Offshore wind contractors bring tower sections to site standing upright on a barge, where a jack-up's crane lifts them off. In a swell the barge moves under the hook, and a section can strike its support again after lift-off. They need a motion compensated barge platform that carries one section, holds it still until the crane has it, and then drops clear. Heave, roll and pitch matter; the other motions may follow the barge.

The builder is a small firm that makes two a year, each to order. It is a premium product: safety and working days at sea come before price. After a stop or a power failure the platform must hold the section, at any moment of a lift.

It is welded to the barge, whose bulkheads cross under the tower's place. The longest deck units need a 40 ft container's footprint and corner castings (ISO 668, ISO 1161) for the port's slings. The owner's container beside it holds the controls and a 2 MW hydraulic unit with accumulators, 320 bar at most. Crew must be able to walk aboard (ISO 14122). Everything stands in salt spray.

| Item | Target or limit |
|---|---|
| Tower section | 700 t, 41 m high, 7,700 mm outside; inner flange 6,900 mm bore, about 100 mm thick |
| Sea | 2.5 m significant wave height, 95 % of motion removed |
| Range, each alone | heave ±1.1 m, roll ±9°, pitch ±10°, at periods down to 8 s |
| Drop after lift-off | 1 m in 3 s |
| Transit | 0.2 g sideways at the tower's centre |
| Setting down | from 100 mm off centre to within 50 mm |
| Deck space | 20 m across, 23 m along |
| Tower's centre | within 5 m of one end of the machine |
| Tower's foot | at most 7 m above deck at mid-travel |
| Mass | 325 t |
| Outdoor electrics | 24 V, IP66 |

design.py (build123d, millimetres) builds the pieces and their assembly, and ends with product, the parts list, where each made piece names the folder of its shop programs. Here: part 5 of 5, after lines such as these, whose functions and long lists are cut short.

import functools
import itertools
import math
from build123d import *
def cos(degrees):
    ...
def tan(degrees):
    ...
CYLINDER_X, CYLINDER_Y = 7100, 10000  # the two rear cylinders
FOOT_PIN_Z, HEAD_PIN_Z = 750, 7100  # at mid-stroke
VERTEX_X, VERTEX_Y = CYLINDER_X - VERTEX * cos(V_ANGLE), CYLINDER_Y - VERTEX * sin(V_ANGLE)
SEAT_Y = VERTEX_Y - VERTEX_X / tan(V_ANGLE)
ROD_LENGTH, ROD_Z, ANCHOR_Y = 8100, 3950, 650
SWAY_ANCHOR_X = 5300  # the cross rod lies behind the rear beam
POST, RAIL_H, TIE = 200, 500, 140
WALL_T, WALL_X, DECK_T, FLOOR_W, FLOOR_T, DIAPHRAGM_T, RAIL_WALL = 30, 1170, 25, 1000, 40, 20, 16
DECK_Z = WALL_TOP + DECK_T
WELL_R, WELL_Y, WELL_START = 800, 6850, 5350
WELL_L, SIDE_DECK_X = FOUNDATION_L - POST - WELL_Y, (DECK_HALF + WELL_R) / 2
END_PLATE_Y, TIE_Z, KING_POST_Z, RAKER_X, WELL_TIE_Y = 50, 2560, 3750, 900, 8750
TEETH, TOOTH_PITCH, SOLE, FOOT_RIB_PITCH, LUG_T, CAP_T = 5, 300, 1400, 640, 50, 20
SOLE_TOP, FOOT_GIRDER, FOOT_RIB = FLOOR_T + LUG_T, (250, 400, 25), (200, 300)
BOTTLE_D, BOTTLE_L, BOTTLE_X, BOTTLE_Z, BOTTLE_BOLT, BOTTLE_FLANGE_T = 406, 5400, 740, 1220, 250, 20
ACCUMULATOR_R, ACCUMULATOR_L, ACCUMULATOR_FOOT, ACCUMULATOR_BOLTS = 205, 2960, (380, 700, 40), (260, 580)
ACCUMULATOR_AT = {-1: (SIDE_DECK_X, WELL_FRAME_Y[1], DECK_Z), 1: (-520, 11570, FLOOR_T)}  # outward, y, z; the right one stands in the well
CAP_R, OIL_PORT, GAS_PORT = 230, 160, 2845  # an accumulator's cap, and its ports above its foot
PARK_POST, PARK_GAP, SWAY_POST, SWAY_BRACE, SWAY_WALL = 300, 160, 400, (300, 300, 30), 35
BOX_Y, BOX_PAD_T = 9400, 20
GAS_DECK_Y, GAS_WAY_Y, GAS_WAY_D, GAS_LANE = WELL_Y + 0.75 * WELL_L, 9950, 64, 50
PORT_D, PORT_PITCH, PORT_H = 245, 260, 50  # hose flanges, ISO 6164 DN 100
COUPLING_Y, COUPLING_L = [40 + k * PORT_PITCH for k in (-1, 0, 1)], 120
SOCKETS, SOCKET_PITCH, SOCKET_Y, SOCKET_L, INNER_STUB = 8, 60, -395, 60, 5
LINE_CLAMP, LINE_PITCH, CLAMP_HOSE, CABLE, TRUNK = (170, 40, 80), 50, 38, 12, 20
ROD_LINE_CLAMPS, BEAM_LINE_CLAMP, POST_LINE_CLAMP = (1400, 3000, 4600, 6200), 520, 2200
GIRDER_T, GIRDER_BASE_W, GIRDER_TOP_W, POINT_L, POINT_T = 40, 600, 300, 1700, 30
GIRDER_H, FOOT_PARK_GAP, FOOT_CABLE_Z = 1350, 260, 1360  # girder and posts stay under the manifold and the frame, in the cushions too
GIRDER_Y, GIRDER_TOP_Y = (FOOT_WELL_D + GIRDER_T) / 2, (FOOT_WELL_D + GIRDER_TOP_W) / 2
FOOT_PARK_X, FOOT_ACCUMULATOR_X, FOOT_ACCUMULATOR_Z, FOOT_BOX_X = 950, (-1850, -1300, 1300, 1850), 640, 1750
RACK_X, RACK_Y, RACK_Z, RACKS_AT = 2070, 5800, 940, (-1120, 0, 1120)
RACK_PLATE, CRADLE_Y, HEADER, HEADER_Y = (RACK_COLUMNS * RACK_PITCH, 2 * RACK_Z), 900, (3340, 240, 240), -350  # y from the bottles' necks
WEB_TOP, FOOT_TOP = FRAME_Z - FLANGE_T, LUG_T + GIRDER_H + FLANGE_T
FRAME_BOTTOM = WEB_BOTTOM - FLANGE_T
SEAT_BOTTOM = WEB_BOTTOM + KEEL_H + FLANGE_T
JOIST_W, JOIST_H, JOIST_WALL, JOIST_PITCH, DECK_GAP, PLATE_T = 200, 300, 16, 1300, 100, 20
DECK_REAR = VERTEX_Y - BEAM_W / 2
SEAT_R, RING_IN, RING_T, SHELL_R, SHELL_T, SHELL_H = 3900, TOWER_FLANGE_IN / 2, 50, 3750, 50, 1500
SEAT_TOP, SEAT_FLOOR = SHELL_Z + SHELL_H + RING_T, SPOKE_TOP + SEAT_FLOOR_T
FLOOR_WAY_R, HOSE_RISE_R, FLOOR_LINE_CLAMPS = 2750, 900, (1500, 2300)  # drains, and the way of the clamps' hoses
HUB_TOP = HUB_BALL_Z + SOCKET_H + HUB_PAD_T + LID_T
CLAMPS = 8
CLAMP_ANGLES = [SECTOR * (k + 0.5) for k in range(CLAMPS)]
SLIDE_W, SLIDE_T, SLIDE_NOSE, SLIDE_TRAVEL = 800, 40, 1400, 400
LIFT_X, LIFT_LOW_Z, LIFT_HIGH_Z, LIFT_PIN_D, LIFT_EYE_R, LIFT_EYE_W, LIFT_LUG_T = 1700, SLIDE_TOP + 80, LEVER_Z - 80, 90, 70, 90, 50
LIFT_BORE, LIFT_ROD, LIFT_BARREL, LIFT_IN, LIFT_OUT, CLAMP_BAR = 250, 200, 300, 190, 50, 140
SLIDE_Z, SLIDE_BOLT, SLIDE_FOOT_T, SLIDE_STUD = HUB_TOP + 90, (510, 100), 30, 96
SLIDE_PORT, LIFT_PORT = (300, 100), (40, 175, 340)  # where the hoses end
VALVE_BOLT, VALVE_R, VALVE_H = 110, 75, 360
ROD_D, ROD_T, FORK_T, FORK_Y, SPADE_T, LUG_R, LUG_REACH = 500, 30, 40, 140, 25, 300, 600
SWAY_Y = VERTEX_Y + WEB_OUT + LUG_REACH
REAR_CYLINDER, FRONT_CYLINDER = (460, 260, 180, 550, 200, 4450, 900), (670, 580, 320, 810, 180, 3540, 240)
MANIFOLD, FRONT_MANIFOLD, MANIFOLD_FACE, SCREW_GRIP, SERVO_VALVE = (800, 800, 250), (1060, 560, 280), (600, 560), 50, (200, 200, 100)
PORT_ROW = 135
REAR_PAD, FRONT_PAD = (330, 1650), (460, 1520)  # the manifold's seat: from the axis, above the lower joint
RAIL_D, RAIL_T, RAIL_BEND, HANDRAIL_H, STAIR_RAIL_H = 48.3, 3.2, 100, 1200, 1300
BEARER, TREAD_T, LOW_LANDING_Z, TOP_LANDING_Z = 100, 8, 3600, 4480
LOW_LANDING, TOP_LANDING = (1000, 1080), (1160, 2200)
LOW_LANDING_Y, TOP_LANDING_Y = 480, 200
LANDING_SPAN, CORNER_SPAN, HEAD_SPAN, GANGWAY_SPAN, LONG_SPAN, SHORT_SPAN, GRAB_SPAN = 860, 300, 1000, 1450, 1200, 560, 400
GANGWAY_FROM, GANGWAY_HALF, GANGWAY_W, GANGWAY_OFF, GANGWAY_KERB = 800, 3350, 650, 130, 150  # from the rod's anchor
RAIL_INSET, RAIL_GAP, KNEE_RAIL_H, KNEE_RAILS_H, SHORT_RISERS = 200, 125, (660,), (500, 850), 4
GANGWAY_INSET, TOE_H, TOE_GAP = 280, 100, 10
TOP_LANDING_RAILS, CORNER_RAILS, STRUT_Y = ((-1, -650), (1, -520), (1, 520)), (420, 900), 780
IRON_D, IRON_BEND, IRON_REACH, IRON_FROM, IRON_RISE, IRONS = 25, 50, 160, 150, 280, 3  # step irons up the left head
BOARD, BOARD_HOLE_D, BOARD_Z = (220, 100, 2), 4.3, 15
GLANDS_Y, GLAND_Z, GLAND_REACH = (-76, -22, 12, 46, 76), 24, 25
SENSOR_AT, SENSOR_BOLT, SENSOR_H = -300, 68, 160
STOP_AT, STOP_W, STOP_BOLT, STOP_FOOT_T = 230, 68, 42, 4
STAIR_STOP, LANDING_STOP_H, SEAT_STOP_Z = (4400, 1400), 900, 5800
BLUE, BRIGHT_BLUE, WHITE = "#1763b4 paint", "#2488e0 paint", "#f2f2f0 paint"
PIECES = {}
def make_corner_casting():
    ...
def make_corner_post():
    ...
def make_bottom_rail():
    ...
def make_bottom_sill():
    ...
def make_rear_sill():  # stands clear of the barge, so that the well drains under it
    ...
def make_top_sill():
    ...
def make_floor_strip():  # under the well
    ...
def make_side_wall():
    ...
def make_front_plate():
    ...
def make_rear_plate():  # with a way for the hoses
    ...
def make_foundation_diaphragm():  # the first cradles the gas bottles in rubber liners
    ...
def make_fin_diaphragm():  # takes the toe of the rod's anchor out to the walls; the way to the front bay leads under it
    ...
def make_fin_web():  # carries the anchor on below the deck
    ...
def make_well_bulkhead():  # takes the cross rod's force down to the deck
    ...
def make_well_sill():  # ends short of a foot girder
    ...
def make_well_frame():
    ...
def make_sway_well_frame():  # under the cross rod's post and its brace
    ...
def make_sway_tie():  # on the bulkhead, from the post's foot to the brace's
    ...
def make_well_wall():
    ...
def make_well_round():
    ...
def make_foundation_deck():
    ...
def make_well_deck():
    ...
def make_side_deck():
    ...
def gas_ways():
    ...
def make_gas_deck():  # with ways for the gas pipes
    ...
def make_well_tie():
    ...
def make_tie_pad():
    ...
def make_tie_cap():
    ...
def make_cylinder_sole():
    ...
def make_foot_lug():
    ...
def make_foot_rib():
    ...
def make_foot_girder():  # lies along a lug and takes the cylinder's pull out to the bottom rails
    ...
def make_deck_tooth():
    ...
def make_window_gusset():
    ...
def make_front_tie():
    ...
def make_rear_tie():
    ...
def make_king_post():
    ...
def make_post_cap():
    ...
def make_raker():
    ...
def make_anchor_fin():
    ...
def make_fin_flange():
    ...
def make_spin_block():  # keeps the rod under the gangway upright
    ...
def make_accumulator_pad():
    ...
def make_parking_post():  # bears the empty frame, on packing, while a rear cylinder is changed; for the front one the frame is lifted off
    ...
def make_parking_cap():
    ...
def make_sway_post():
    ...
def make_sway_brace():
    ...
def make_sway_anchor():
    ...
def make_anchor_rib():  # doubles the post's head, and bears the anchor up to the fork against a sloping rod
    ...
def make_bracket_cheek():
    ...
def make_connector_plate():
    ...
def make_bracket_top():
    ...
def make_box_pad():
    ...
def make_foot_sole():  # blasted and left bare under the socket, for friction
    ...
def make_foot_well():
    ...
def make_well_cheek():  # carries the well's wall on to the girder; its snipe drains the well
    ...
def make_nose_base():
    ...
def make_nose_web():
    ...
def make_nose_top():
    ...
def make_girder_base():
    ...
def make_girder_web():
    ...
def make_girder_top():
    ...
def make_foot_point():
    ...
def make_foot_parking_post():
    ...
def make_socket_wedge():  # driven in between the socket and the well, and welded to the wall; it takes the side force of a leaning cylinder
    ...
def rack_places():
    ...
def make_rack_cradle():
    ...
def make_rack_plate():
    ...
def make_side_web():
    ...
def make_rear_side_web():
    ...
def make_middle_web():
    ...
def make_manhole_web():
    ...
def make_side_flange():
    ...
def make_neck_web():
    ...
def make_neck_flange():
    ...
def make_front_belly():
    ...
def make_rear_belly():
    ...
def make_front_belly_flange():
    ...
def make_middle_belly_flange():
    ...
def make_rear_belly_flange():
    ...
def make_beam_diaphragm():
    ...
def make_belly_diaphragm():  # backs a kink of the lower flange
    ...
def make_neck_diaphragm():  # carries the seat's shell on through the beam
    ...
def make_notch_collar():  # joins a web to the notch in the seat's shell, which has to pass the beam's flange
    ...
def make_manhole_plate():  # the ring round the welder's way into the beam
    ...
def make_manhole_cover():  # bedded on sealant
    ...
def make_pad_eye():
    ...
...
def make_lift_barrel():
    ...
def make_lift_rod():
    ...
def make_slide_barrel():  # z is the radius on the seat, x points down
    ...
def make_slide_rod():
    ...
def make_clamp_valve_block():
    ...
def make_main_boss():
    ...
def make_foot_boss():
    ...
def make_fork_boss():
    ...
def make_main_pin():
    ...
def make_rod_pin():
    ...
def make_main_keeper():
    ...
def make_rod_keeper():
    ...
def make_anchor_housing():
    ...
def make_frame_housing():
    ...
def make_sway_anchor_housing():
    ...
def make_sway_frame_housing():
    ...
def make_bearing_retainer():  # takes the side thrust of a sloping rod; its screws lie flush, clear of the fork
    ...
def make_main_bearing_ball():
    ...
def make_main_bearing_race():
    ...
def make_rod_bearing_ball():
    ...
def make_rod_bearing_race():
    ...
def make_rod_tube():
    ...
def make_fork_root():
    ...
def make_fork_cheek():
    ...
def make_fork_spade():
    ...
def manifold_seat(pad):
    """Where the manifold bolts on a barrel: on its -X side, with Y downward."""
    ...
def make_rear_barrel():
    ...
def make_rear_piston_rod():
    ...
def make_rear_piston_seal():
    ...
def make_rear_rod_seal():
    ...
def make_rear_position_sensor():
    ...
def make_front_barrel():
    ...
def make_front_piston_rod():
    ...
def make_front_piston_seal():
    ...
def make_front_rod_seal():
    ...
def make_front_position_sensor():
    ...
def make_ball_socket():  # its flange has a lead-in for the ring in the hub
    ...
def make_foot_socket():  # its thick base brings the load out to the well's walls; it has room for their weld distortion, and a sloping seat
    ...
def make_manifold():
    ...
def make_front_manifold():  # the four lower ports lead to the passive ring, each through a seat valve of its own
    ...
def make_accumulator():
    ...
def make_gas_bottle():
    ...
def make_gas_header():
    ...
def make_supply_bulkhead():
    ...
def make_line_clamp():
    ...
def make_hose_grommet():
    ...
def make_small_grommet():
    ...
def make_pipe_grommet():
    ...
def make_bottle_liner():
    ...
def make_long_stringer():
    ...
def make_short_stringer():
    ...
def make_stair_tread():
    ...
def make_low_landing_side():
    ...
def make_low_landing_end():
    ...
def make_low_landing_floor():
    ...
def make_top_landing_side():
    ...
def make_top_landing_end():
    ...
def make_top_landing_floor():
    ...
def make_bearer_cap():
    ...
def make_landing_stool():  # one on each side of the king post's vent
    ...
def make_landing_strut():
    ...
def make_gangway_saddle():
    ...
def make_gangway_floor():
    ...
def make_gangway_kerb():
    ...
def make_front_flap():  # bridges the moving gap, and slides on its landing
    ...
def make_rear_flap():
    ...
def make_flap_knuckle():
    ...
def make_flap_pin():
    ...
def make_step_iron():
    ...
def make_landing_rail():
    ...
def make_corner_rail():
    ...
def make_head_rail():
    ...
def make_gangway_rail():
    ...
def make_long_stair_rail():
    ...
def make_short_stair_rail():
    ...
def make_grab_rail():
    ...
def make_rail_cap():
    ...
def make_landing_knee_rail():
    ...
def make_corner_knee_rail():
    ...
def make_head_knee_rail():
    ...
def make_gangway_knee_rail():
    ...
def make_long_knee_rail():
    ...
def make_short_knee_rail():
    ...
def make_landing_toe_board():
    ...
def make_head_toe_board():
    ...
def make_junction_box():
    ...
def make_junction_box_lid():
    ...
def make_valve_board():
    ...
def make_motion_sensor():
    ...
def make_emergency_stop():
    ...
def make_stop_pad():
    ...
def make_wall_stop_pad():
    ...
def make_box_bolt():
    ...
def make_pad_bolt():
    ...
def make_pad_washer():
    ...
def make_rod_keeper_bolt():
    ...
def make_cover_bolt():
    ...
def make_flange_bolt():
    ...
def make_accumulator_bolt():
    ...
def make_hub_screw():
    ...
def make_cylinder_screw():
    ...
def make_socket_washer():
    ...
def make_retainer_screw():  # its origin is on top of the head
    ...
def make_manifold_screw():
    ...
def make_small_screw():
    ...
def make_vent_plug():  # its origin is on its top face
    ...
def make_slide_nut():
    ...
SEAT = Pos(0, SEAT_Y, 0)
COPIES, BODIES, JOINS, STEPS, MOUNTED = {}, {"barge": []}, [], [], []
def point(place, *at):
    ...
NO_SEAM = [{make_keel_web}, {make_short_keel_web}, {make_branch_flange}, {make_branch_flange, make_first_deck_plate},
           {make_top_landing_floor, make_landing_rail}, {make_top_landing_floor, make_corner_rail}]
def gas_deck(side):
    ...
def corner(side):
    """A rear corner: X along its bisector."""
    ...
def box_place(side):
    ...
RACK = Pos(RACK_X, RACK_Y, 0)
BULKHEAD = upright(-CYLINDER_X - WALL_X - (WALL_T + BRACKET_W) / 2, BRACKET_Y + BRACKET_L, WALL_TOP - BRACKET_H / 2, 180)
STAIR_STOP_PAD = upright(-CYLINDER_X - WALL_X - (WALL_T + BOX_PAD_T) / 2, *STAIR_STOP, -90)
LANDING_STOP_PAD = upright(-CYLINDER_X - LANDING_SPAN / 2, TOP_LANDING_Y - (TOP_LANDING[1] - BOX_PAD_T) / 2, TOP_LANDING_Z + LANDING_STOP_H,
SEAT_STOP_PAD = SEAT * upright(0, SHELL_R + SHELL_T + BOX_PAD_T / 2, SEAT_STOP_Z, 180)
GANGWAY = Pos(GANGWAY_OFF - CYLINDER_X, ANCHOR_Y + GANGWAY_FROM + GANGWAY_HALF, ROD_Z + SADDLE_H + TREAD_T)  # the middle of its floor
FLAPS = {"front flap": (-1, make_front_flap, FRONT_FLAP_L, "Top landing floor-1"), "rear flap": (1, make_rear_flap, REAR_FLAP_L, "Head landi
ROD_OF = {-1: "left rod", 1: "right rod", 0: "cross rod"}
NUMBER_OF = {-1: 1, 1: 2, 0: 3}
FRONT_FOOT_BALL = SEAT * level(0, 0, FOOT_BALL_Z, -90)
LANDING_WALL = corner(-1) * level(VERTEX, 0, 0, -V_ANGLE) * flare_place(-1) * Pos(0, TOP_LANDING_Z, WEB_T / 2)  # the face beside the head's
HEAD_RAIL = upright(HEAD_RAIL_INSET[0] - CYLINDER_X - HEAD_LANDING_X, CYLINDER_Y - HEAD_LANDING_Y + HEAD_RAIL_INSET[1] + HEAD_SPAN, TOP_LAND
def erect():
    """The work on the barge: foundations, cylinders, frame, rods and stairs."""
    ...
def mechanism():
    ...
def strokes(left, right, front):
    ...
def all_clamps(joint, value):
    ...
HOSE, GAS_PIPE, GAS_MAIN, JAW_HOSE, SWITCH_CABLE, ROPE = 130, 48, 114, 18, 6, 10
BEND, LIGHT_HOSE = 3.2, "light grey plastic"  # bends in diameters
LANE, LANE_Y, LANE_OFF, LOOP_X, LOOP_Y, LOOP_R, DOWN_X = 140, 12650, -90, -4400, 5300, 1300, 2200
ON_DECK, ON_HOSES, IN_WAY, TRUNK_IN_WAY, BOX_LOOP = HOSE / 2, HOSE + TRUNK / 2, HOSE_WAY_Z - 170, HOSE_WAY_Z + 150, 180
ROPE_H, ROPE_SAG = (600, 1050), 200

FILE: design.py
def lay(d, *corners, finish="black rubber"):
    """A line through (body, point) corners, each rounded; a third entry is a larger radius. At a corner without a body the line hangs free."""
    points, through = [Vector(corner[1]) for corner in corners], []
    ways = [(b - a).normalized() for a, b in zip(points, points[1:])]

    def stop(body, at, way):
        if body and not (through and (at - Vector(through[-1][1])).length < d / 4):
            through.append([body, [round(v, 2) + 0 for v in at], [round(v, 4) + 0 for v in way]])

    stop(corners[0][0], points[0], ways[0])
    for (body, _, *larger), at, before, after in zip(corners[1:], points[1:], ways, ways[1:]):
        radius, half = max([BEND * d, *larger]), before.get_angle(after) / 2
        stop(body, at - before * radius * tan(half), before)
        if half > 23:
            stop(body, at + (after - before).normalized() * radius * (1 / cos(half) - 1), (before + after).normalized())
        stop(body, at + after * radius * tan(half), after)
    stop(corners[-1][0], points[-1], ways[-1])
    return {"d": d, "finish": finish, "through": through}


def on(body, place, *points):
    return [(body, point(place, *at)) for at in points]


def fixed(*points):
    return [("barge", at) for at in points]


def from_bulkhead(x, y, run, lane, z):
    """Out of a coupling, down to the deck and back past the left foundation."""
    start, turn = (point(BULKHEAD, x, y, -INNER_STUB - out) for out in (0, run))
    lane_x = BULKHEAD.position.X + LANE_OFF + (2.5 - lane) * LANE
    return fixed(start, turn, (lane_x, turn[1], z), (lane_x, LANE_Y + lane * LANE, z))


def oil_hose(lane):
    return from_bulkhead(PORT_PITCH * (lane % 2 - 0.5), COUPLING_Y[lane // 2], 440 + LANE * (lane // 2), lane, ON_DECK)


def from_socket(socket, lane, z):
    return from_bulkhead((socket - (SOCKETS - 1) / 2) * SOCKET_PITCH, SOCKET_Y, 170, lane, z)


def into_well(x, lane, z, height):
    """From a lane on the deck through the rear plate of a side foundation, and on past the bulkhead's place."""
    y = LANE_Y + lane * LANE
    return fixed((x, y, z), (x, y, height), (x, SWAY_Y - 100, height))


def to_front(lane, z):
    """Along the deck to the front foot, with a spare loop."""
    off = (lane - 2.5) * LANE
    left, middle, rear = LOOP_X + off, LOOP_X + 2 * LOOP_R - off, LOOP_Y + 2 * LOOP_R + off
    return [("barge", (left, LANE_Y + lane * LANE, z), 600), ("barge", (left, LOOP_Y + off, z), LOOP_R - off), ("barge", (middle, LOOP_Y + off, z), LOOP_R - off),
            ("barge", (middle, rear, z), 800), ("barge", (off, rear, z), 800)]


def gland(side, k, out):
    """From a terminal of the board out through a gland, to a corner that far from the box's middle."""
    return on("barge", box_place(side) * Pos(0, GLANDS_Y[k], BOX_PAD_T / 2 + GLAND_Z), (BOARD[1] / 2, 0, 0), (out, 0, 0))


def across_pad(side, k, *points):
    """From a gland to something else on the box's pad."""
    return lay(CABLE, *gland(side, k, BOX_LOOP), *on("barge", box_place(side) * Pos(0, 0, BOX_PAD_T / 2), *points))


def stop_lead(side):
    return across_pad(side, 4, (BOX_LOOP, STOP_AT, GLAND_Z), (STOP_W / 2, STOP_AT, GLAND_Z))


def stair_stop_leads():
    """On from the left box's button to the one at the foot of the stairs, and from there up the king post to the top landing."""
    def side_of(pad, hand, *outs):
        return on("barge", pad, *((hand * (STOP_W / 2 + out), 0, BOX_PAD_T / 2 + GLAND_Z) for out in outs))

    (_, (x, _, z)), = side_of(STAIR_STOP_PAD, 1, 0)
    first = side_of(box_place(-1) * Pos(0, STOP_AT, 0), -1, 0)
    last = side_of(LANDING_STOP_PAD, 1, 60, 0)
    _, y, over = first[0][1]
    out, back, high = last[0][1]
    beyond, post, behind, under = STRUT_Y + 200, -CYLINDER_X - POST / 2 - 30, POST + 30, TOP_LANDING_Z - TREAD_T - BEARER - CABLE
    climb = ((x, beyond, z), (x, beyond, over), (post, beyond, over), (post, behind, over), (post, behind, under), (out, behind, under), (out, back - 100, under), (out, back - 100, high))
    return [lay(CABLE, *first, *fixed((x, y, over), (x, y, z)), *side_of(STAIR_STOP_PAD, -1, 0)), lay(CABLE, *side_of(STAIR_STOP_PAD, 1, 0), *fixed(*climb), *last)]


def rear_lines(side):
    barrel, lanes = f"barrel {NUMBER_OF[side]}", (0, 1) if side < 0 else (4, 5)
    block = corner(side) * Pos(0, 0, FOOT_PIN_Z) * manifold_seat(REAR_PAD).location
    edge, low = WELL_R - 40, DECK_Z - 150

    def at(x, y, z):
        return side * (CYLINDER_X + x), y, z

    def port(k, drop=1500):
        return on(None, block, (side * k * PORT_PITCH, drop, MANIFOLD[2] / 2)) + on(barrel, block, (side * k * PORT_PITCH, MANIFOLD[1] / 2 + PORT_H, MANIFOLD[2] / 2))

    def down_well(k):
        run = gland(side, k, SIDE_DECK_X - edge + 30 * k)
        return run + fixed((*run[1][1][:2], low))

    def drip_loop(k, place, start, knee):
        """From a gland down into the well, and up again to a place on the barrel."""
        run, (first, last) = down_well(k), on(barrel, place, knee, start)
        return lay(CABLE, *run, (None, (*run[-1][1][:2], 0)), (None, (*first[1][:2], 0)), first, last)

    lines = [lay(HOSE, *oil_hose(lane), *into_well(side * CYLINDER_X + x, lane, ON_DECK, IN_WAY + LANE * (x * side < 0)), *port(-(x * side < 0), 1500 - LANE * (x * side < 0))) for lane, x in zip(lanes, (-LANE / 2, LANE / 2))]
    out, along, base = ACCUMULATOR_AT[side]
    oil, gas, slant = base + LUG_T + OIL_PORT, base + LUG_T + GAS_PORT, ACCUMULATOR_R * cos(45)
    if side < 0:  # down into the well, and on over the foot's girder
        height = SOLE_TOP + FOOT_GIRDER[1] + HOSE
        outlet = [(out - slant, along + slant, oil), *((300, along + out - 300, z) for z in (oil, height))]
    else:  # under the other two hoses, and beside them through the bulkhead's way
        beside, height = 1.5 * LANE, oil + 2 * BEND * HOSE
        outlet = [(out + ACCUMULATOR_R, along, oil), (beside, along, oil), (beside, along, height), (beside, SWAY_Y - 200, height), (WELL_R - HOSE, SWAY_Y - 550, height)]
    lines.append(lay(HOSE, *fixed(*(at(*p) for p in outlet)), *port(1, FOOT_PIN_Z + REAR_PAD[1] - height)))
    way = into_well(side * (CYLINDER_X + 150), lanes[0] + 0.5, ON_HOSES, TRUNK_IN_WAY)
    lines.append(lay(TRUNK, *from_socket(2 + 2 * side, lanes[0] + 0.5, ON_HOSES), *way, *fixed(at(edge, SWAY_Y - 100, TRUNK_IN_WAY), at(edge, SWAY_Y - 100, low)), *down_well(0)[::-1]))
    lines.append(drip_loop(1, block, *((side * (MANIFOLD[0] / 2 + out_by), 300, 160) for out_by in (0, 80))))
    lines.append(drip_loop(2, corner(side), *((0, side * (290 + out_by), 1500) for out_by in (0, 80))))
    lines.append(across_pad(side, 3, (BOX_LOOP, GLANDS_Y[3], SENSOR_H + 80), (0, SENSOR_AT, SENSOR_H + 80), (0, SENSOR_AT, SENSOR_H)))
    end = END_PLATE_Y - WALL_T / 2 + BOTTLE_L
    leads = ([(BOTTLE_X, end), (BOTTLE_X, end + 100), (SIDE_DECK_X + GAS_LANE, end + 400)], [(-BOTTLE_X, end), (-BOTTLE_X, end + 300), (400, end + 300), (SIDE_DECK_X - GAS_LANE, end + 850)])
    for lead, hole in zip(leads, gas_ways()):
        x, y = lead[-1][0], point(gas_deck(side), *hole, 0)[1]
        inlet = (x, along - math.sqrt(CAP_R ** 2 - (x - out) ** 2)) if side < 0 else (out + math.sqrt(CAP_R ** 2 - (y - along) ** 2), y)
        lines.append(lay(GAS_PIPE, *fixed(*(at(*p, BOTTLE_Z) for p in (*lead, (x, y))), at(x, y, gas), at(*inlet, gas)), finish=BLUE))
    return lines


def gas_rack_lines():
    half, cap, lines = HEADER[1] / 2, SEAT_Y + GIRDER_Y + GIRDER_T / 2 + LUG_T + ACCUMULATOR_L, []
    for along, (x, z) in itertools.product(RACKS_AT, rack_places()):
        lead = [(HEADER_Y + half, z)] if z == RACK_Z else [(HEADER_Y, z), (HEADER_Y, RACK_Z + math.copysign(half, z - RACK_Z))]
        lines.append(lay(GAS_PIPE, *on("barge", RACK, *((along + x, *p) for p in ((0, z), *lead))), finish=BLUE))
    face = RACK_Y + HEADER_Y - half
    for k, x in enumerate(FOOT_ACCUMULATOR_X):
        start, across = 600 + 250 * k, face - 400 - 250 * k
        lead = [(start, face), (start, across), (x, across)] if x < 0 else [(x, face)]
        lines.append(lay(GAS_MAIN, *fixed(*((*p, RACK_Z) for p in (*lead, (x, cap + 1800))), *((x, y, FOOT_ACCUMULATOR_Z) for y in (cap + 1000, cap))), finish=BLUE))
    end, low, high = RACK_X + HEADER[0] / 2, CLAMP_HOSE / 2, HOSE + CLAMP_HOSE / 2
    for k, lane in enumerate((3, 3.5)):  # to the compressor
        lane_y, x, y = LANE_Y + lane * LANE, end + 360 + 60 * k, RACK_Y + HEADER_Y + 50 - 100 * k
        run = (LOOP_X + 700, lane_y, high), (LOOP_X + 1400, lane_y - LANE, low), (x, lane_y - LANE, low), (x, y, low), (x, y, RACK_Z), (end, y, RACK_Z)
        lines.append(lay(CLAMP_HOSE, *from_socket(2 + k, lane, high), *fixed(*run)))
    drop, beside, before, valve = gland(0, 3, 340), DOWN_X + 60, face - 100, RACK_Z + HEADER[2]
    x, y, _ = drop[1][1]
    run = (x, y, FOOT_CABLE_Z), (beside, y, FOOT_CABLE_Z), (beside, y, CABLE / 2), (beside, before, CABLE / 2), (beside, before, valve), (beside, face, valve)
    return [*lines, lay(CABLE, *drop, *fixed(*run))]


def front_lines():
    block, face, lines = FRONT_FOOT_BALL * manifold_seat(FRONT_PAD).location, FRONT_MANIFOLD[2], []

    def port(row, x):
        return on(None, block, (x, -row * PORT_ROW, 3000)) + on("barrel 3", block, (x, -row * PORT_ROW, face + PORT_H))

    for lane in (2, 3):
        x, y = (lane - 2.5) * LANE, SEAT_Y + 3000
        lines.append(lay(HOSE, *oil_hose(lane), *to_front(lane, ON_DECK), *fixed((x, y, ON_DECK)), (None, (x, y, 2000)), *port(1, math.copysign(PORT_PITCH / 2, x))))
    for x in FOOT_ACCUMULATOR_X:
        inner = abs(x) == FOOT_ACCUMULATOR_X[2]
        y, z, reach = GIRDER_Y + GIRDER_T / 2 + LUG_T + OIL_PORT, FOOT_ACCUMULATOR_Z + ACCUMULATOR_R, 850 if inner else 1300
        lead = on("barge", SEAT, (x, y, z), (x, y, z + 420), (x, y + reach, z + 420)) + on(None, SEAT, (x - math.copysign(900, x), y + reach + 100, z + 950))
        lines.append(lay(HOSE, *lead, *port(-1, math.copysign(PORT_PITCH * (1.5 if inner else 0.5), x))))
    drop = gland(0, 0, 250)
    x, y, _ = drop[1][1]
    across, low = SEAT_Y + 4200, TRUNK / 2
    run = (0, across, ON_HOSES), (300, across, ON_HOSES), (600, across, low), (DOWN_X, across, low), (DOWN_X, y, low), (DOWN_X, y, FOOT_CABLE_Z), (x, y, FOOT_CABLE_Z)
    lines.append(lay(TRUNK, *from_socket(1, 2.5, ON_HOSES), *to_front(2.5, ON_HOSES), *fixed(*run), *drop[::-1]))
    for k, place, free, end in ((1, block, (1.5 * PORT_PITCH, -PORT_ROW, 900), (1.5 * PORT_PITCH, -PORT_ROW, face + SERVO_VALVE[2])), (2, SEAT, (900, 0, 1800), (FRONT_CYLINDER[3] / 2, 0, 1800))):
        rise = gland(0, k, 300 - 60 * k)
        lines.append(lay(CABLE, *rise, (None, (*rise[1][1][:2], 2100)), *on(None, place, free), *on("barrel 3", place, end)))
    return lines

def clamp_lines():
    lines, top, rod_end, off_face = [], HUB_TOP + VALVE_H, SWAY_ANCHOR_X - ROD_LENGTH, LINE_CLAMP[2] / 2
    under_rod, under_beam, under_deck, under_seat = (z - off_face for z in (ROD_Z - ROD_D / 2, FRAME_BOTTOM, WEB_TOP - JOIST_H, SEAT_BOTTOM))
    post, on_floor = CYLINDER_X - SIDE_DECK_X - SWAY_POST / 2 - off_face, SEAT_FLOOR + off_face
    for k, d in enumerate((CLAMP_HOSE, CABLE, CLAMP_HOSE)):
        off, lane, z, over = (k - 1) * LINE_PITCH, 7 - k / 2, d / 2, HOSE + TRUNK + d / 2
        y, x, front, beside, lane_y = SWAY_Y - off, rod_end + off, DECK_REAR - 150 + off, post - 600 - off, LANE_Y + lane * LANE
        barge = fixed((beside - 900, lane_y, z), (beside - 400, lane_y, over), (beside, lane_y, over), (beside, LANE_Y, over), (beside, LANE_Y - 500, z), (beside, y, z), (post, y, z), (post, y, POST_LINE_CLAMP + LINE_CLAMP[1]))
        rod = on(ROD_OF[0], Location(), (SWAY_ANCHOR_X - ROD_LINE_CLAMPS[0] + LINE_CLAMP[1], y, under_rod), (rod_end + 1700, y, under_rod))
        beam = on("frame", Location(), (x, VERTEX_Y - 350, under_beam), (x, front, under_beam), (x, front, under_deck), (off, front, under_deck))
        hub = on("frame", SEAT, *((off, *p) for p in ((SEAT_R + 600, under_deck), (SEAT_R + 300, under_seat), (FLOOR_WAY_R, under_seat), (FLOOR_WAY_R, on_floor),
                                                      (HOSE_RISE_R, on_floor), (HOSE_RISE_R, top + 140), (0, top + 140), (0, top))))
        lines.append(lay(d, *from_socket(SOCKETS - 1 - k, lane, z), *barge, (None, (post, y, under_rod)), *rod, (None, (rod_end + 1300, y, 3000)), (None, (x, VERTEX_Y + 500, 2800)), *beam, *hub, finish=LIGHT_HOSE))
    button = on("frame", SEAT_STOP_PAD, *((x, 0, BOX_PAD_T / 2 + GLAND_Z) for x in (STOP_W / 2, 2 * LINE_PITCH)))
    beside, way, rise, over, on_clamps = -2 * LINE_PITCH, FLOOR_WAY_R + 50, HOSE_RISE_R + 40, under_deck + 240, SEAT_FLOOR + LINE_CLAMP[2] + CABLE / 2
    run = ((beside, SEAT_R + 50, SEAT_STOP_Z), (beside, SEAT_R + 50, under_seat), (beside, RING_IN - 100, under_seat), (beside, RING_IN - 300, over), (beside, way + 200, over),
           (0, way, over), (0, way, on_clamps), (0, rise, on_clamps), (0, rise, top + 220), (0, -40, top + 220), (0, -40, top))
    lines.append(lay(CABLE, *button, *on("frame", SEAT, *run), finish=LIGHT_HOSE))
    for k, angle in enumerate(CLAMP_ANGLES, 1):
        spoke = SEAT * Rot(0, 0, angle)
        for d, y in ((JAW_HOSE, -18), (SWITCH_CABLE, 0), (JAW_HOSE, 18)):
            z = LIFT_LOW_Z + LIFT_PORT[2] + 2 * y
            lines.append(lay(d, *on("frame", spoke, (VALVE_R, y, top - 90), (SLIDE_PORT[0], y, top - 90), (SLIDE_PORT[0], y, SLIDE_Z + SLIDE_PORT[1])), finish=LIGHT_HOSE))
            lines.append(lay(d, *on("frame", spoke, (VALVE_R, y, top - 30), (400, y, top - 30), (650, LIFT_PORT[1] + y, top - 30)), *on(None, spoke, (1000, LIFT_PORT[1] + y, top - 30), (1300, LIFT_PORT[1], z)), *on(f"lift barrel {k}", spoke, (LIFT_X - LIFT_PORT[0], LIFT_PORT[1], z)), finish=LIGHT_HOSE))
    return lines


def guard_ropes():
    """Slack ropes close the moving gaps between the gangway's rails and the landings"""
    across, first, r = (GANGWAY_W + 2 * TREAD_T + RAIL_D) / 2, GANGWAY_INSET - GANGWAY_HALF, RAIL_D / 2
    last, landing = first + 4 * GANGWAY_SPAN + 3 * RAIL_GAP, Pos(-CYLINDER_X, TOP_LANDING_Y, TOP_LANDING_Z)
    gaps = [((-across, first - r), "barge", point(landing, CORNER_SPAN / 2 - CORNER_RAILS[0], TOP_LANDING[1] / 2 + RAIL_D, 0)),
            ((across, first - r), "barge", point(landing, TOP_LANDING[0] / 2 + r, TOP_LANDING_RAILS[-1][1] + LANDING_SPAN / 2 + r, 0)),
            ((-across, last + r), "frame", point(HEAD_RAIL, HEAD_SPAN + r, 0, 0)), ((across, last + r + HEAD_SPAN - GANGWAY_SPAN), "frame", point(LANDING_WALL, 2 * IRON_FROM + GRAB_SPAN, 0, 0))]
    ropes = []
    for (post, body, other), height in itertools.product(gaps, ROPE_H):
        start, end = Vector(point(GANGWAY, *post, height)), Vector(other) + (0, 0, height - BEARER)
        ropes.append(lay(ROPE, (ROD_OF[-1], start), (None, (start + end) / 2 - (0, 0, ROPE_SAG)), (body, end), finish="white plastic"))
    return ropes


def cables():
    return [*rear_lines(-1), *rear_lines(1), *front_lines(), *gas_rack_lines(), *clamp_lines(), *(stop_lead(side) for side in NUMBER_OF), *stair_stop_leads(), *guard_ropes()]


if __name__ == "__main__":
    order = erect()
    assembly = Compound(children=[
        *COPIES[make_corner_casting],  # Corner casting
        *COPIES[make_corner_post],  # Corner post
        *COPIES[make_bottom_rail],  # Bottom rail
        *COPIES[make_bottom_sill],  # Bottom sill
        *COPIES[make_rear_sill],  # Rear sill
        *COPIES[make_top_sill],  # Top sill
        *COPIES[make_floor_strip],  # Floor strip
        *COPIES[make_side_wall],  # Side wall
        *COPIES[make_front_plate],  # Front plate
        *COPIES[make_rear_plate],  # Rear plate
        *COPIES[make_foundation_diaphragm],  # Foundation diaphragm
        *COPIES[make_fin_diaphragm],  # Fin diaphragm
        *COPIES[make_fin_web],  # Fin web
        *COPIES[make_well_bulkhead],  # Well bulkhead
        *COPIES[make_well_sill],  # Well sill
        *COPIES[make_well_frame],  # Well frame
        *COPIES[make_sway_well_frame],  # Sway well frame
        *COPIES[make_sway_tie],  # Sway tie
        *COPIES[make_well_wall],  # Well wall
        *COPIES[make_well_round],  # Well round
        *COPIES[make_foundation_deck],  # Foundation deck
        *COPIES[make_well_deck],  # Well deck
        *COPIES[make_side_deck],  # Side deck
        *COPIES[make_gas_deck],  # Gas deck
        *COPIES[make_well_tie],  # Well tie
        *COPIES[make_tie_pad],  # Tie pad
        *COPIES[make_tie_cap],  # Tie cap
        *COPIES[make_cylinder_sole],  # Cylinder sole
        *COPIES[make_foot_lug],  # Foot lug
        *COPIES[make_foot_rib],  # Foot rib
        *COPIES[make_foot_girder],  # Foot girder
        *COPIES[make_deck_tooth],  # Deck tooth
        *COPIES[make_window_gusset],  # Window gusset
        *COPIES[make_front_tie],  # Front tie
        *COPIES[make_rear_tie],  # Rear tie
        *COPIES[make_king_post],  # King post
        *COPIES[make_post_cap],  # Post cap
        *COPIES[make_raker],  # Raker
        *COPIES[make_anchor_fin],  # Anchor fin
        *COPIES[make_fin_flange],  # Fin flange
        *COPIES[make_spin_block],  # Spin block
        *COPIES[make_accumulator_pad],  # Accumulator pad
        *COPIES[make_parking_post],  # Parking post
        *COPIES[make_parking_cap],  # Parking cap
        *COPIES[make_sway_post],  # Sway post
        *COPIES[make_sway_brace],  # Sway brace
        *COPIES[make_sway_anchor],  # Sway anchor
        *COPIES[make_anchor_rib],  # Anchor rib
        *COPIES[make_bracket_cheek],  # Bracket cheek
        *COPIES[make_connector_plate],  # Connector plate
        *COPIES[make_bracket_top],  # Bracket top
        *COPIES[make_box_pad],  # Box pad
        *COPIES[make_foot_sole],  # Foot sole
        *COPIES[make_foot_well],  # Foot well
        *COPIES[make_well_cheek],  # Well cheek
        *COPIES[make_nose_base],  # Nose base
        *COPIES[make_nose_web],  # Nose web
        *COPIES[make_nose_top],  # Nose top
        *COPIES[make_girder_base],  # Girder base
        *COPIES[make_girder_web],  # Girder web
        *COPIES[make_girder_top],  # Girder top
        *COPIES[make_foot_point],  # Foot point
        *COPIES[make_foot_parking_post],  # Foot parking post
        *COPIES[make_socket_wedge],  # Socket wedge
        *COPIES[make_rack_cradle],  # Rack cradle
        *COPIES[make_rack_plate],  # Rack plate
        *COPIES[make_side_web],  # Side web
        *COPIES[make_rear_side_web],  # Rear side web
        *COPIES[make_middle_web],  # Middle web
        *COPIES[make_manhole_web],  # Manhole web
        *COPIES[make_side_flange],  # Side flange
        *COPIES[make_neck_web],  # Neck web
        *COPIES[make_neck_flange],  # Neck flange
        *COPIES[make_front_belly],  # Front belly
        *COPIES[make_rear_belly],  # Rear belly
        *COPIES[make_front_belly_flange],  # Front belly flange
        *COPIES[make_middle_belly_flange],  # Middle belly flange
        *COPIES[make_rear_belly_flange],  # Rear belly flange
        *COPIES[make_beam_diaphragm],  # Beam diaphragm
        *COPIES[make_belly_diaphragm],  # Belly diaphragm
        *COPIES[make_neck_diaphragm],  # Neck diaphragm
        *COPIES[make_notch_collar],  # Notch collar
        *COPIES[make_manhole_plate],  # Manhole plate
        *COPIES[make_manhole_cover],  # Manhole cover
        *COPIES[make_pad_eye],  # Pad eye
        *COPIES[make_rear_web],  # Rear web
        *COPIES[make_rear_flange],  # Rear flange
        *COPIES[make_sway_lug],  # Sway lug
        *COPIES[make_sway_rib],  # Sway rib
        *COPIES[make_lower_cross_plate],  # Lower cross plate
        *COPIES[make_upper_cross_plate],  # Upper cross plate
        *COPIES[make_drum_plate],  # Drum plate
        *COPIES[make_keel_flange],  # Keel flange
        *COPIES[make_keel_web],  # Keel web
        *COPIES[make_short_keel_web],  # Short keel web
        *COPIES[make_step_plate],  # Step plate
        *COPIES[make_neck_end],  # Neck end
        *COPIES[make_neck_gusset],  # Neck gusset
        *COPIES[make_keel_end],  # Keel end
        *COPIES[make_lower_cheek],  # Lower cheek
        *COPIES[make_upper_cheek],  # Upper cheek
        *COPIES[make_head_top],  # Head top
        *COPIES[make_head_roof],  # Head roof
        *COPIES[make_head_face],  # Head face
        *COPIES[make_head_sweep],  # Head sweep
        *COPIES[make_head_back],  # Head back
        *COPIES[make_head_lug],  # Head lug
        *COPIES[make_head_bulkhead],  # Head bulkhead
        *COPIES[make_head_shelf],  # Head shelf
        *COPIES[make_crotch_shelf],  # Crotch shelf
        *COPIES[make_pin_collar],  # Pin collar
        *COPIES[make_pin_cover],  # Pin cover
        *COPIES[make_branch_floor],  # Branch floor
        *COPIES[make_flare_web],  # Flare web
        *COPIES[make_flare_crest],  # Flare crest
        *COPIES[make_inner_web],  # Inner web
        *COPIES[make_inner_crest],  # Inner crest
        *COPIES[make_crotch_plate],  # Crotch plate
        *COPIES[make_branch_flange],  # Branch flange
        *COPIES[make_splice_plate],  # Splice plate
        *COPIES[make_knee_flange],  # Knee flange
        *COPIES[make_knee_front],  # Knee front
        *COPIES[make_knee_back],  # Knee back
        *COPIES[make_knee_kerb],  # Knee kerb
        *COPIES[make_kerb_cap],  # Kerb cap
        *COPIES[make_surge_lug],  # Surge lug
        *COPIES[make_surge_gusset],  # Surge gusset
        *COPIES[make_head_landing],  # Head landing
        *COPIES[make_first_joist],  # First joist
        *COPIES[make_second_joist],  # Second joist
        *COPIES[make_third_joist],  # Third joist
        *COPIES[make_fourth_joist],  # Fourth joist
        *COPIES[make_fifth_joist],  # Fifth joist
        *COPIES[make_joist_pad],  # Joist pad
        *COPIES[make_first_deck_plate],  # First deck plate
        *COPIES[make_deck_panel],  # Deck panel
        *COPIES[make_second_deck_plate],  # Second deck plate
        *COPIES[make_third_deck_plate],  # Third deck plate
        *COPIES[make_fourth_deck_plate],  # Fourth deck plate
        *COPIES[make_fifth_deck_plate],  # Fifth deck plate
        *COPIES[make_sixth_deck_plate],  # Sixth deck plate
        *COPIES[make_long_deck_bar],  # Long deck bar
        *COPIES[make_middle_deck_bar],  # Middle deck bar
        *COPIES[make_short_deck_bar],  # Short deck bar
        *COPIES[make_lashing_pad],  # Lashing pad
        *COPIES[make_hub_shell],  # Hub shell
        *COPIES[make_hub_lid],  # Hub lid
        *COPIES[make_hub_pad],  # Hub pad
        *COPIES[make_hub_collar],  # Hub collar
        *COPIES[make_socket_ring],  # Socket ring
        *COPIES[make_socket_guide],  # Socket guide
        *COPIES[make_seat_flange],  # Seat flange
        *COPIES[make_seat_web],  # Seat web
        *COPIES[make_stub_web],  # Stub web
        *COPIES[make_upper_seat_web],  # Upper seat web
        *COPIES[make_seat_ring],  # Seat ring
        *COPIES[make_ring_stub],  # Ring stub
        *COPIES[make_rear_ring],  # Rear ring
        *COPIES[make_seat_shell],  # Seat shell
        *COPIES[make_notched_shell],  # Notched shell
        *COPIES[make_shell_doubler],  # Shell doubler
        *COPIES[make_seat_floor],  # Seat floor
        *COPIES[make_floor_collar],  # Floor collar
        *COPIES[make_ring_bracket],  # Ring bracket
        *COPIES[make_seat_gusset],  # Seat gusset
        *COPIES[make_neck_knee],  # Neck knee
        *COPIES[make_tower_guide],  # Tower guide
        *COPIES[make_tall_tower_guide],  # Tall tower guide
        *COPIES[make_guide_liner],  # Guide liner
        *COPIES[make_tall_guide_liner],  # Tall guide liner
        *COPIES[make_guide_cap],  # Guide cap
        *COPIES[make_guide_block],  # Guide block
        *COPIES[make_gib_bar],  # Gib bar
        *COPIES[make_slide_way],  # Slide way
        *COPIES[make_clamp_gib],  # Clamp gib
        *COPIES[make_carriage_slide],  # Carriage slide
        *COPIES[make_carriage_box],  # Carriage box
        *COPIES[make_carriage_end],  # Carriage end
        *COPIES[make_carriage_stiffener],  # Carriage stiffener
        *COPIES[make_lever_stiffener],  # Lever stiffener
        *COPIES[make_clamp_jaw],  # Clamp jaw
        *COPIES[make_pivot_post],  # Pivot post
        *COPIES[make_nose_lug],  # Nose lug
        *COPIES[make_slide_bracket],  # Slide bracket
        *COPIES[make_bracket_rib],  # Bracket rib
        *COPIES[make_float_washer],  # Float washer
        *COPIES[make_lever_box],  # Lever box
        *COPIES[make_lever_end],  # Lever end
        *COPIES[make_pivot_lug],  # Pivot lug
        *COPIES[make_tail_lug],  # Tail lug
        *COPIES[make_shoe_face],  # Shoe face
        *COPIES[make_shoe_sole],  # Shoe sole
        *COPIES[make_shoe_pad],  # Shoe pad
        *COPIES[make_pivot_bush],  # Pivot bush
        *COPIES[make_pivot_pin],  # Pivot pin
        *COPIES[make_lift_pin],  # Lift pin
        *COPIES[make_pivot_pin_plate],  # Pivot pin plate
        *COPIES[make_lift_pin_plate],  # Lift pin plate
        *COPIES[make_lift_barrel],  # Lift barrel
        *COPIES[make_lift_rod],  # Lift rod
        *COPIES[make_slide_barrel],  # Slide barrel
        *COPIES[make_slide_rod],  # Slide rod
        *COPIES[make_clamp_valve_block],  # Clamp valve block
        *COPIES[make_main_boss],  # Main boss
        *COPIES[make_foot_boss],  # Foot boss
        *COPIES[make_fork_boss],  # Fork boss
        *COPIES[make_main_pin],  # Main pin
        *COPIES[make_rod_pin],  # Rod pin
        *COPIES[make_main_keeper],  # Main keeper
        *COPIES[make_rod_keeper],  # Rod keeper
        *COPIES[make_anchor_housing],  # Anchor housing
        *COPIES[make_frame_housing],  # Frame housing
        *COPIES[make_sway_anchor_housing],  # Sway anchor housing
        *COPIES[make_sway_frame_housing],  # Sway frame housing
        *COPIES[make_bearing_retainer],  # Bearing retainer
        *COPIES[make_main_bearing_ball],  # Main bearing ball
        *COPIES[make_main_bearing_race],  # Main bearing race
        *COPIES[make_rod_bearing_ball],  # Rod bearing ball
        *COPIES[make_rod_bearing_race],  # Rod bearing race
        *COPIES[make_rod_tube],  # Rod tube
        *COPIES[make_fork_root],  # Fork root
        *COPIES[make_fork_cheek],  # Fork cheek
        *COPIES[make_fork_spade],  # Fork spade
        *COPIES[make_rear_barrel],  # Rear barrel
        *COPIES[make_rear_piston_rod],  # Rear piston rod
        *COPIES[make_rear_piston_seal],  # Rear piston seal
        *COPIES[make_rear_rod_seal],  # Rear rod seal
        *COPIES[make_rear_position_sensor],  # Rear position sensor
        *COPIES[make_front_barrel],  # Front barrel
        *COPIES[make_front_piston_rod],  # Front piston rod
        *COPIES[make_front_piston_seal],  # Front piston seal
        *COPIES[make_front_rod_seal],  # Front rod seal
        *COPIES[make_front_position_sensor],  # Front position sensor
        *COPIES[make_ball_socket],  # Ball socket
        *COPIES[make_foot_socket],  # Foot socket
        *COPIES[make_manifold],  # Manifold

        *COPIES[make_front_manifold],  # Front manifold
        *COPIES[make_accumulator],  # Accumulator
        *COPIES[make_gas_bottle],  # Gas bottle
        *COPIES[make_gas_header],  # Gas header
        *COPIES[make_supply_bulkhead],  # Supply bulkhead
        *COPIES[make_line_clamp],  # Line clamp
        *COPIES[make_hose_grommet],  # Hose grommet
        *COPIES[make_small_grommet],  # Small grommet
        *COPIES[make_pipe_grommet],  # Pipe grommet
        *COPIES[make_bottle_liner],  # Bottle liner
        *COPIES[make_long_stringer],  # Long stringer
        *COPIES[make_short_stringer],  # Short stringer
        *COPIES[make_stair_tread],  # Stair tread
        *COPIES[make_low_landing_side],  # Low landing side
        *COPIES[make_low_landing_end],  # Low landing end
        *COPIES[make_low_landing_floor],  # Low landing floor
        *COPIES[make_top_landing_side],  # Top landing side
        *COPIES[make_top_landing_end],  # Top landing end
        *COPIES[make_top_landing_floor],  # Top landing floor
        *COPIES[make_bearer_cap],  # Bearer cap
        *COPIES[make_landing_stool],  # Landing stool
        *COPIES[make_landing_strut],  # Landing strut
        *COPIES[make_gangway_saddle],  # Gangway saddle
        *COPIES[make_gangway_floor],  # Gangway floor
        *COPIES[make_gangway_kerb],  # Gangway kerb
        *COPIES[make_front_flap],  # Front flap
        *COPIES[make_rear_flap],  # Rear flap
        *COPIES[make_flap_knuckle],  # Flap knuckle
        *COPIES[make_flap_pin],  # Flap pin
        *COPIES[make_step_iron],  # Step iron
        *COPIES[make_landing_rail],  # Landing rail
        *COPIES[make_corner_rail],  # Corner rail
        *COPIES[make_head_rail],  # Head rail
        *COPIES[make_gangway_rail],  # Gangway rail
        *COPIES[make_long_stair_rail],  # Long stair rail
        *COPIES[make_short_stair_rail],  # Short stair rail
        *COPIES[make_grab_rail],  # Grab rail
        *COPIES[make_rail_cap],  # Rail cap
        *COPIES[make_landing_knee_rail],  # Landing knee rail
        *COPIES[make_corner_knee_rail],  # Corner knee rail
        *COPIES[make_head_knee_rail],  # Head knee rail
        *COPIES[make_gangway_knee_rail],  # Gangway knee rail
        *COPIES[make_long_knee_rail],  # Long knee rail
        *COPIES[make_short_knee_rail],  # Short knee rail
        *COPIES[make_landing_toe_board],  # Landing toe board
        *COPIES[make_head_toe_board],  # Head toe board
        *COPIES[make_junction_box],  # Junction box
        *COPIES[make_junction_box_lid],  # Junction box lid
        *COPIES[make_valve_board],  # Valve board
        *COPIES[make_motion_sensor],  # Motion sensor
        *COPIES[make_emergency_stop],  # Emergency stop
        *COPIES[make_stop_pad],  # Stop pad
        *COPIES[make_wall_stop_pad],  # Wall stop pad
        *COPIES[make_box_bolt],  # Box bolt
        *COPIES[make_pad_bolt],  # Pad bolt
        *COPIES[make_pad_washer],  # Pad washer
        *COPIES[make_rod_keeper_bolt],  # Rod keeper bolt
        *COPIES[make_cover_bolt],  # Cover bolt
        *COPIES[make_flange_bolt],  # Flange bolt
        *COPIES[make_accumulator_bolt],  # Accumulator bolt
        *COPIES[make_hub_screw],  # Hub screw
        *COPIES[make_cylinder_screw],  # Cylinder screw
        *COPIES[make_socket_washer],  # Socket washer
        *COPIES[make_retainer_screw],  # Retainer screw
        *COPIES[make_manifold_screw],  # Manifold screw
        *COPIES[make_small_screw],  # Small screw
        *COPIES[make_vent_plug],  # Vent plug
        *COPIES[make_slide_nut],  # Slide nut
    ])

    product = {
        "name": "Motion compensated barge platform with tower seat, 700 t",
        "yearly": 2,
        "pieces": PIECES,
        "bodies": BODIES,
        "joins": JOINS,
        **mechanism(),
        "cables": cables(),
        "order": order,
        "stands": False,
        "mounted": MOUNTED,  # welded to the barge's deck
        "tools": [{"on": "Hub lid-1", "at": [0, SEAT_Y, SEAT_TOP], "payload_kg": 700000}],  # the tower stands on the ring, with its centre some 20 m higher
        "show": [{"move": strokes(900, 900, 900), "seconds": 1},  # heave
                 {"move": strokes(700, -700, 0), "seconds": 1},  # roll
                 {"move": strokes(-600, -600, 700), "seconds": 1},  # pitch
                 {"move": strokes(0, 0, 0), "seconds": 0.8},
                 {"move": all_clamps("clamp", -LIFT_IN), "seconds": 0.7},  # the crane has the tower
                 {"move": all_clamps("slide", -SLIDE_TRAVEL), "seconds": 0.7},
                 {"move": strokes(-1200, -1200, -1200), "seconds": 1}],  # quick retraction
        "carries": [{"on": [f"Seat ring-{len(COPIES[make_seat_ring]) - k}" for k in range(CLAMPS)], "newtons": 6.87e6}],  # the tower section
        "spec": {"grams": 325e6, "volts": 24, "ip": 66},
    }
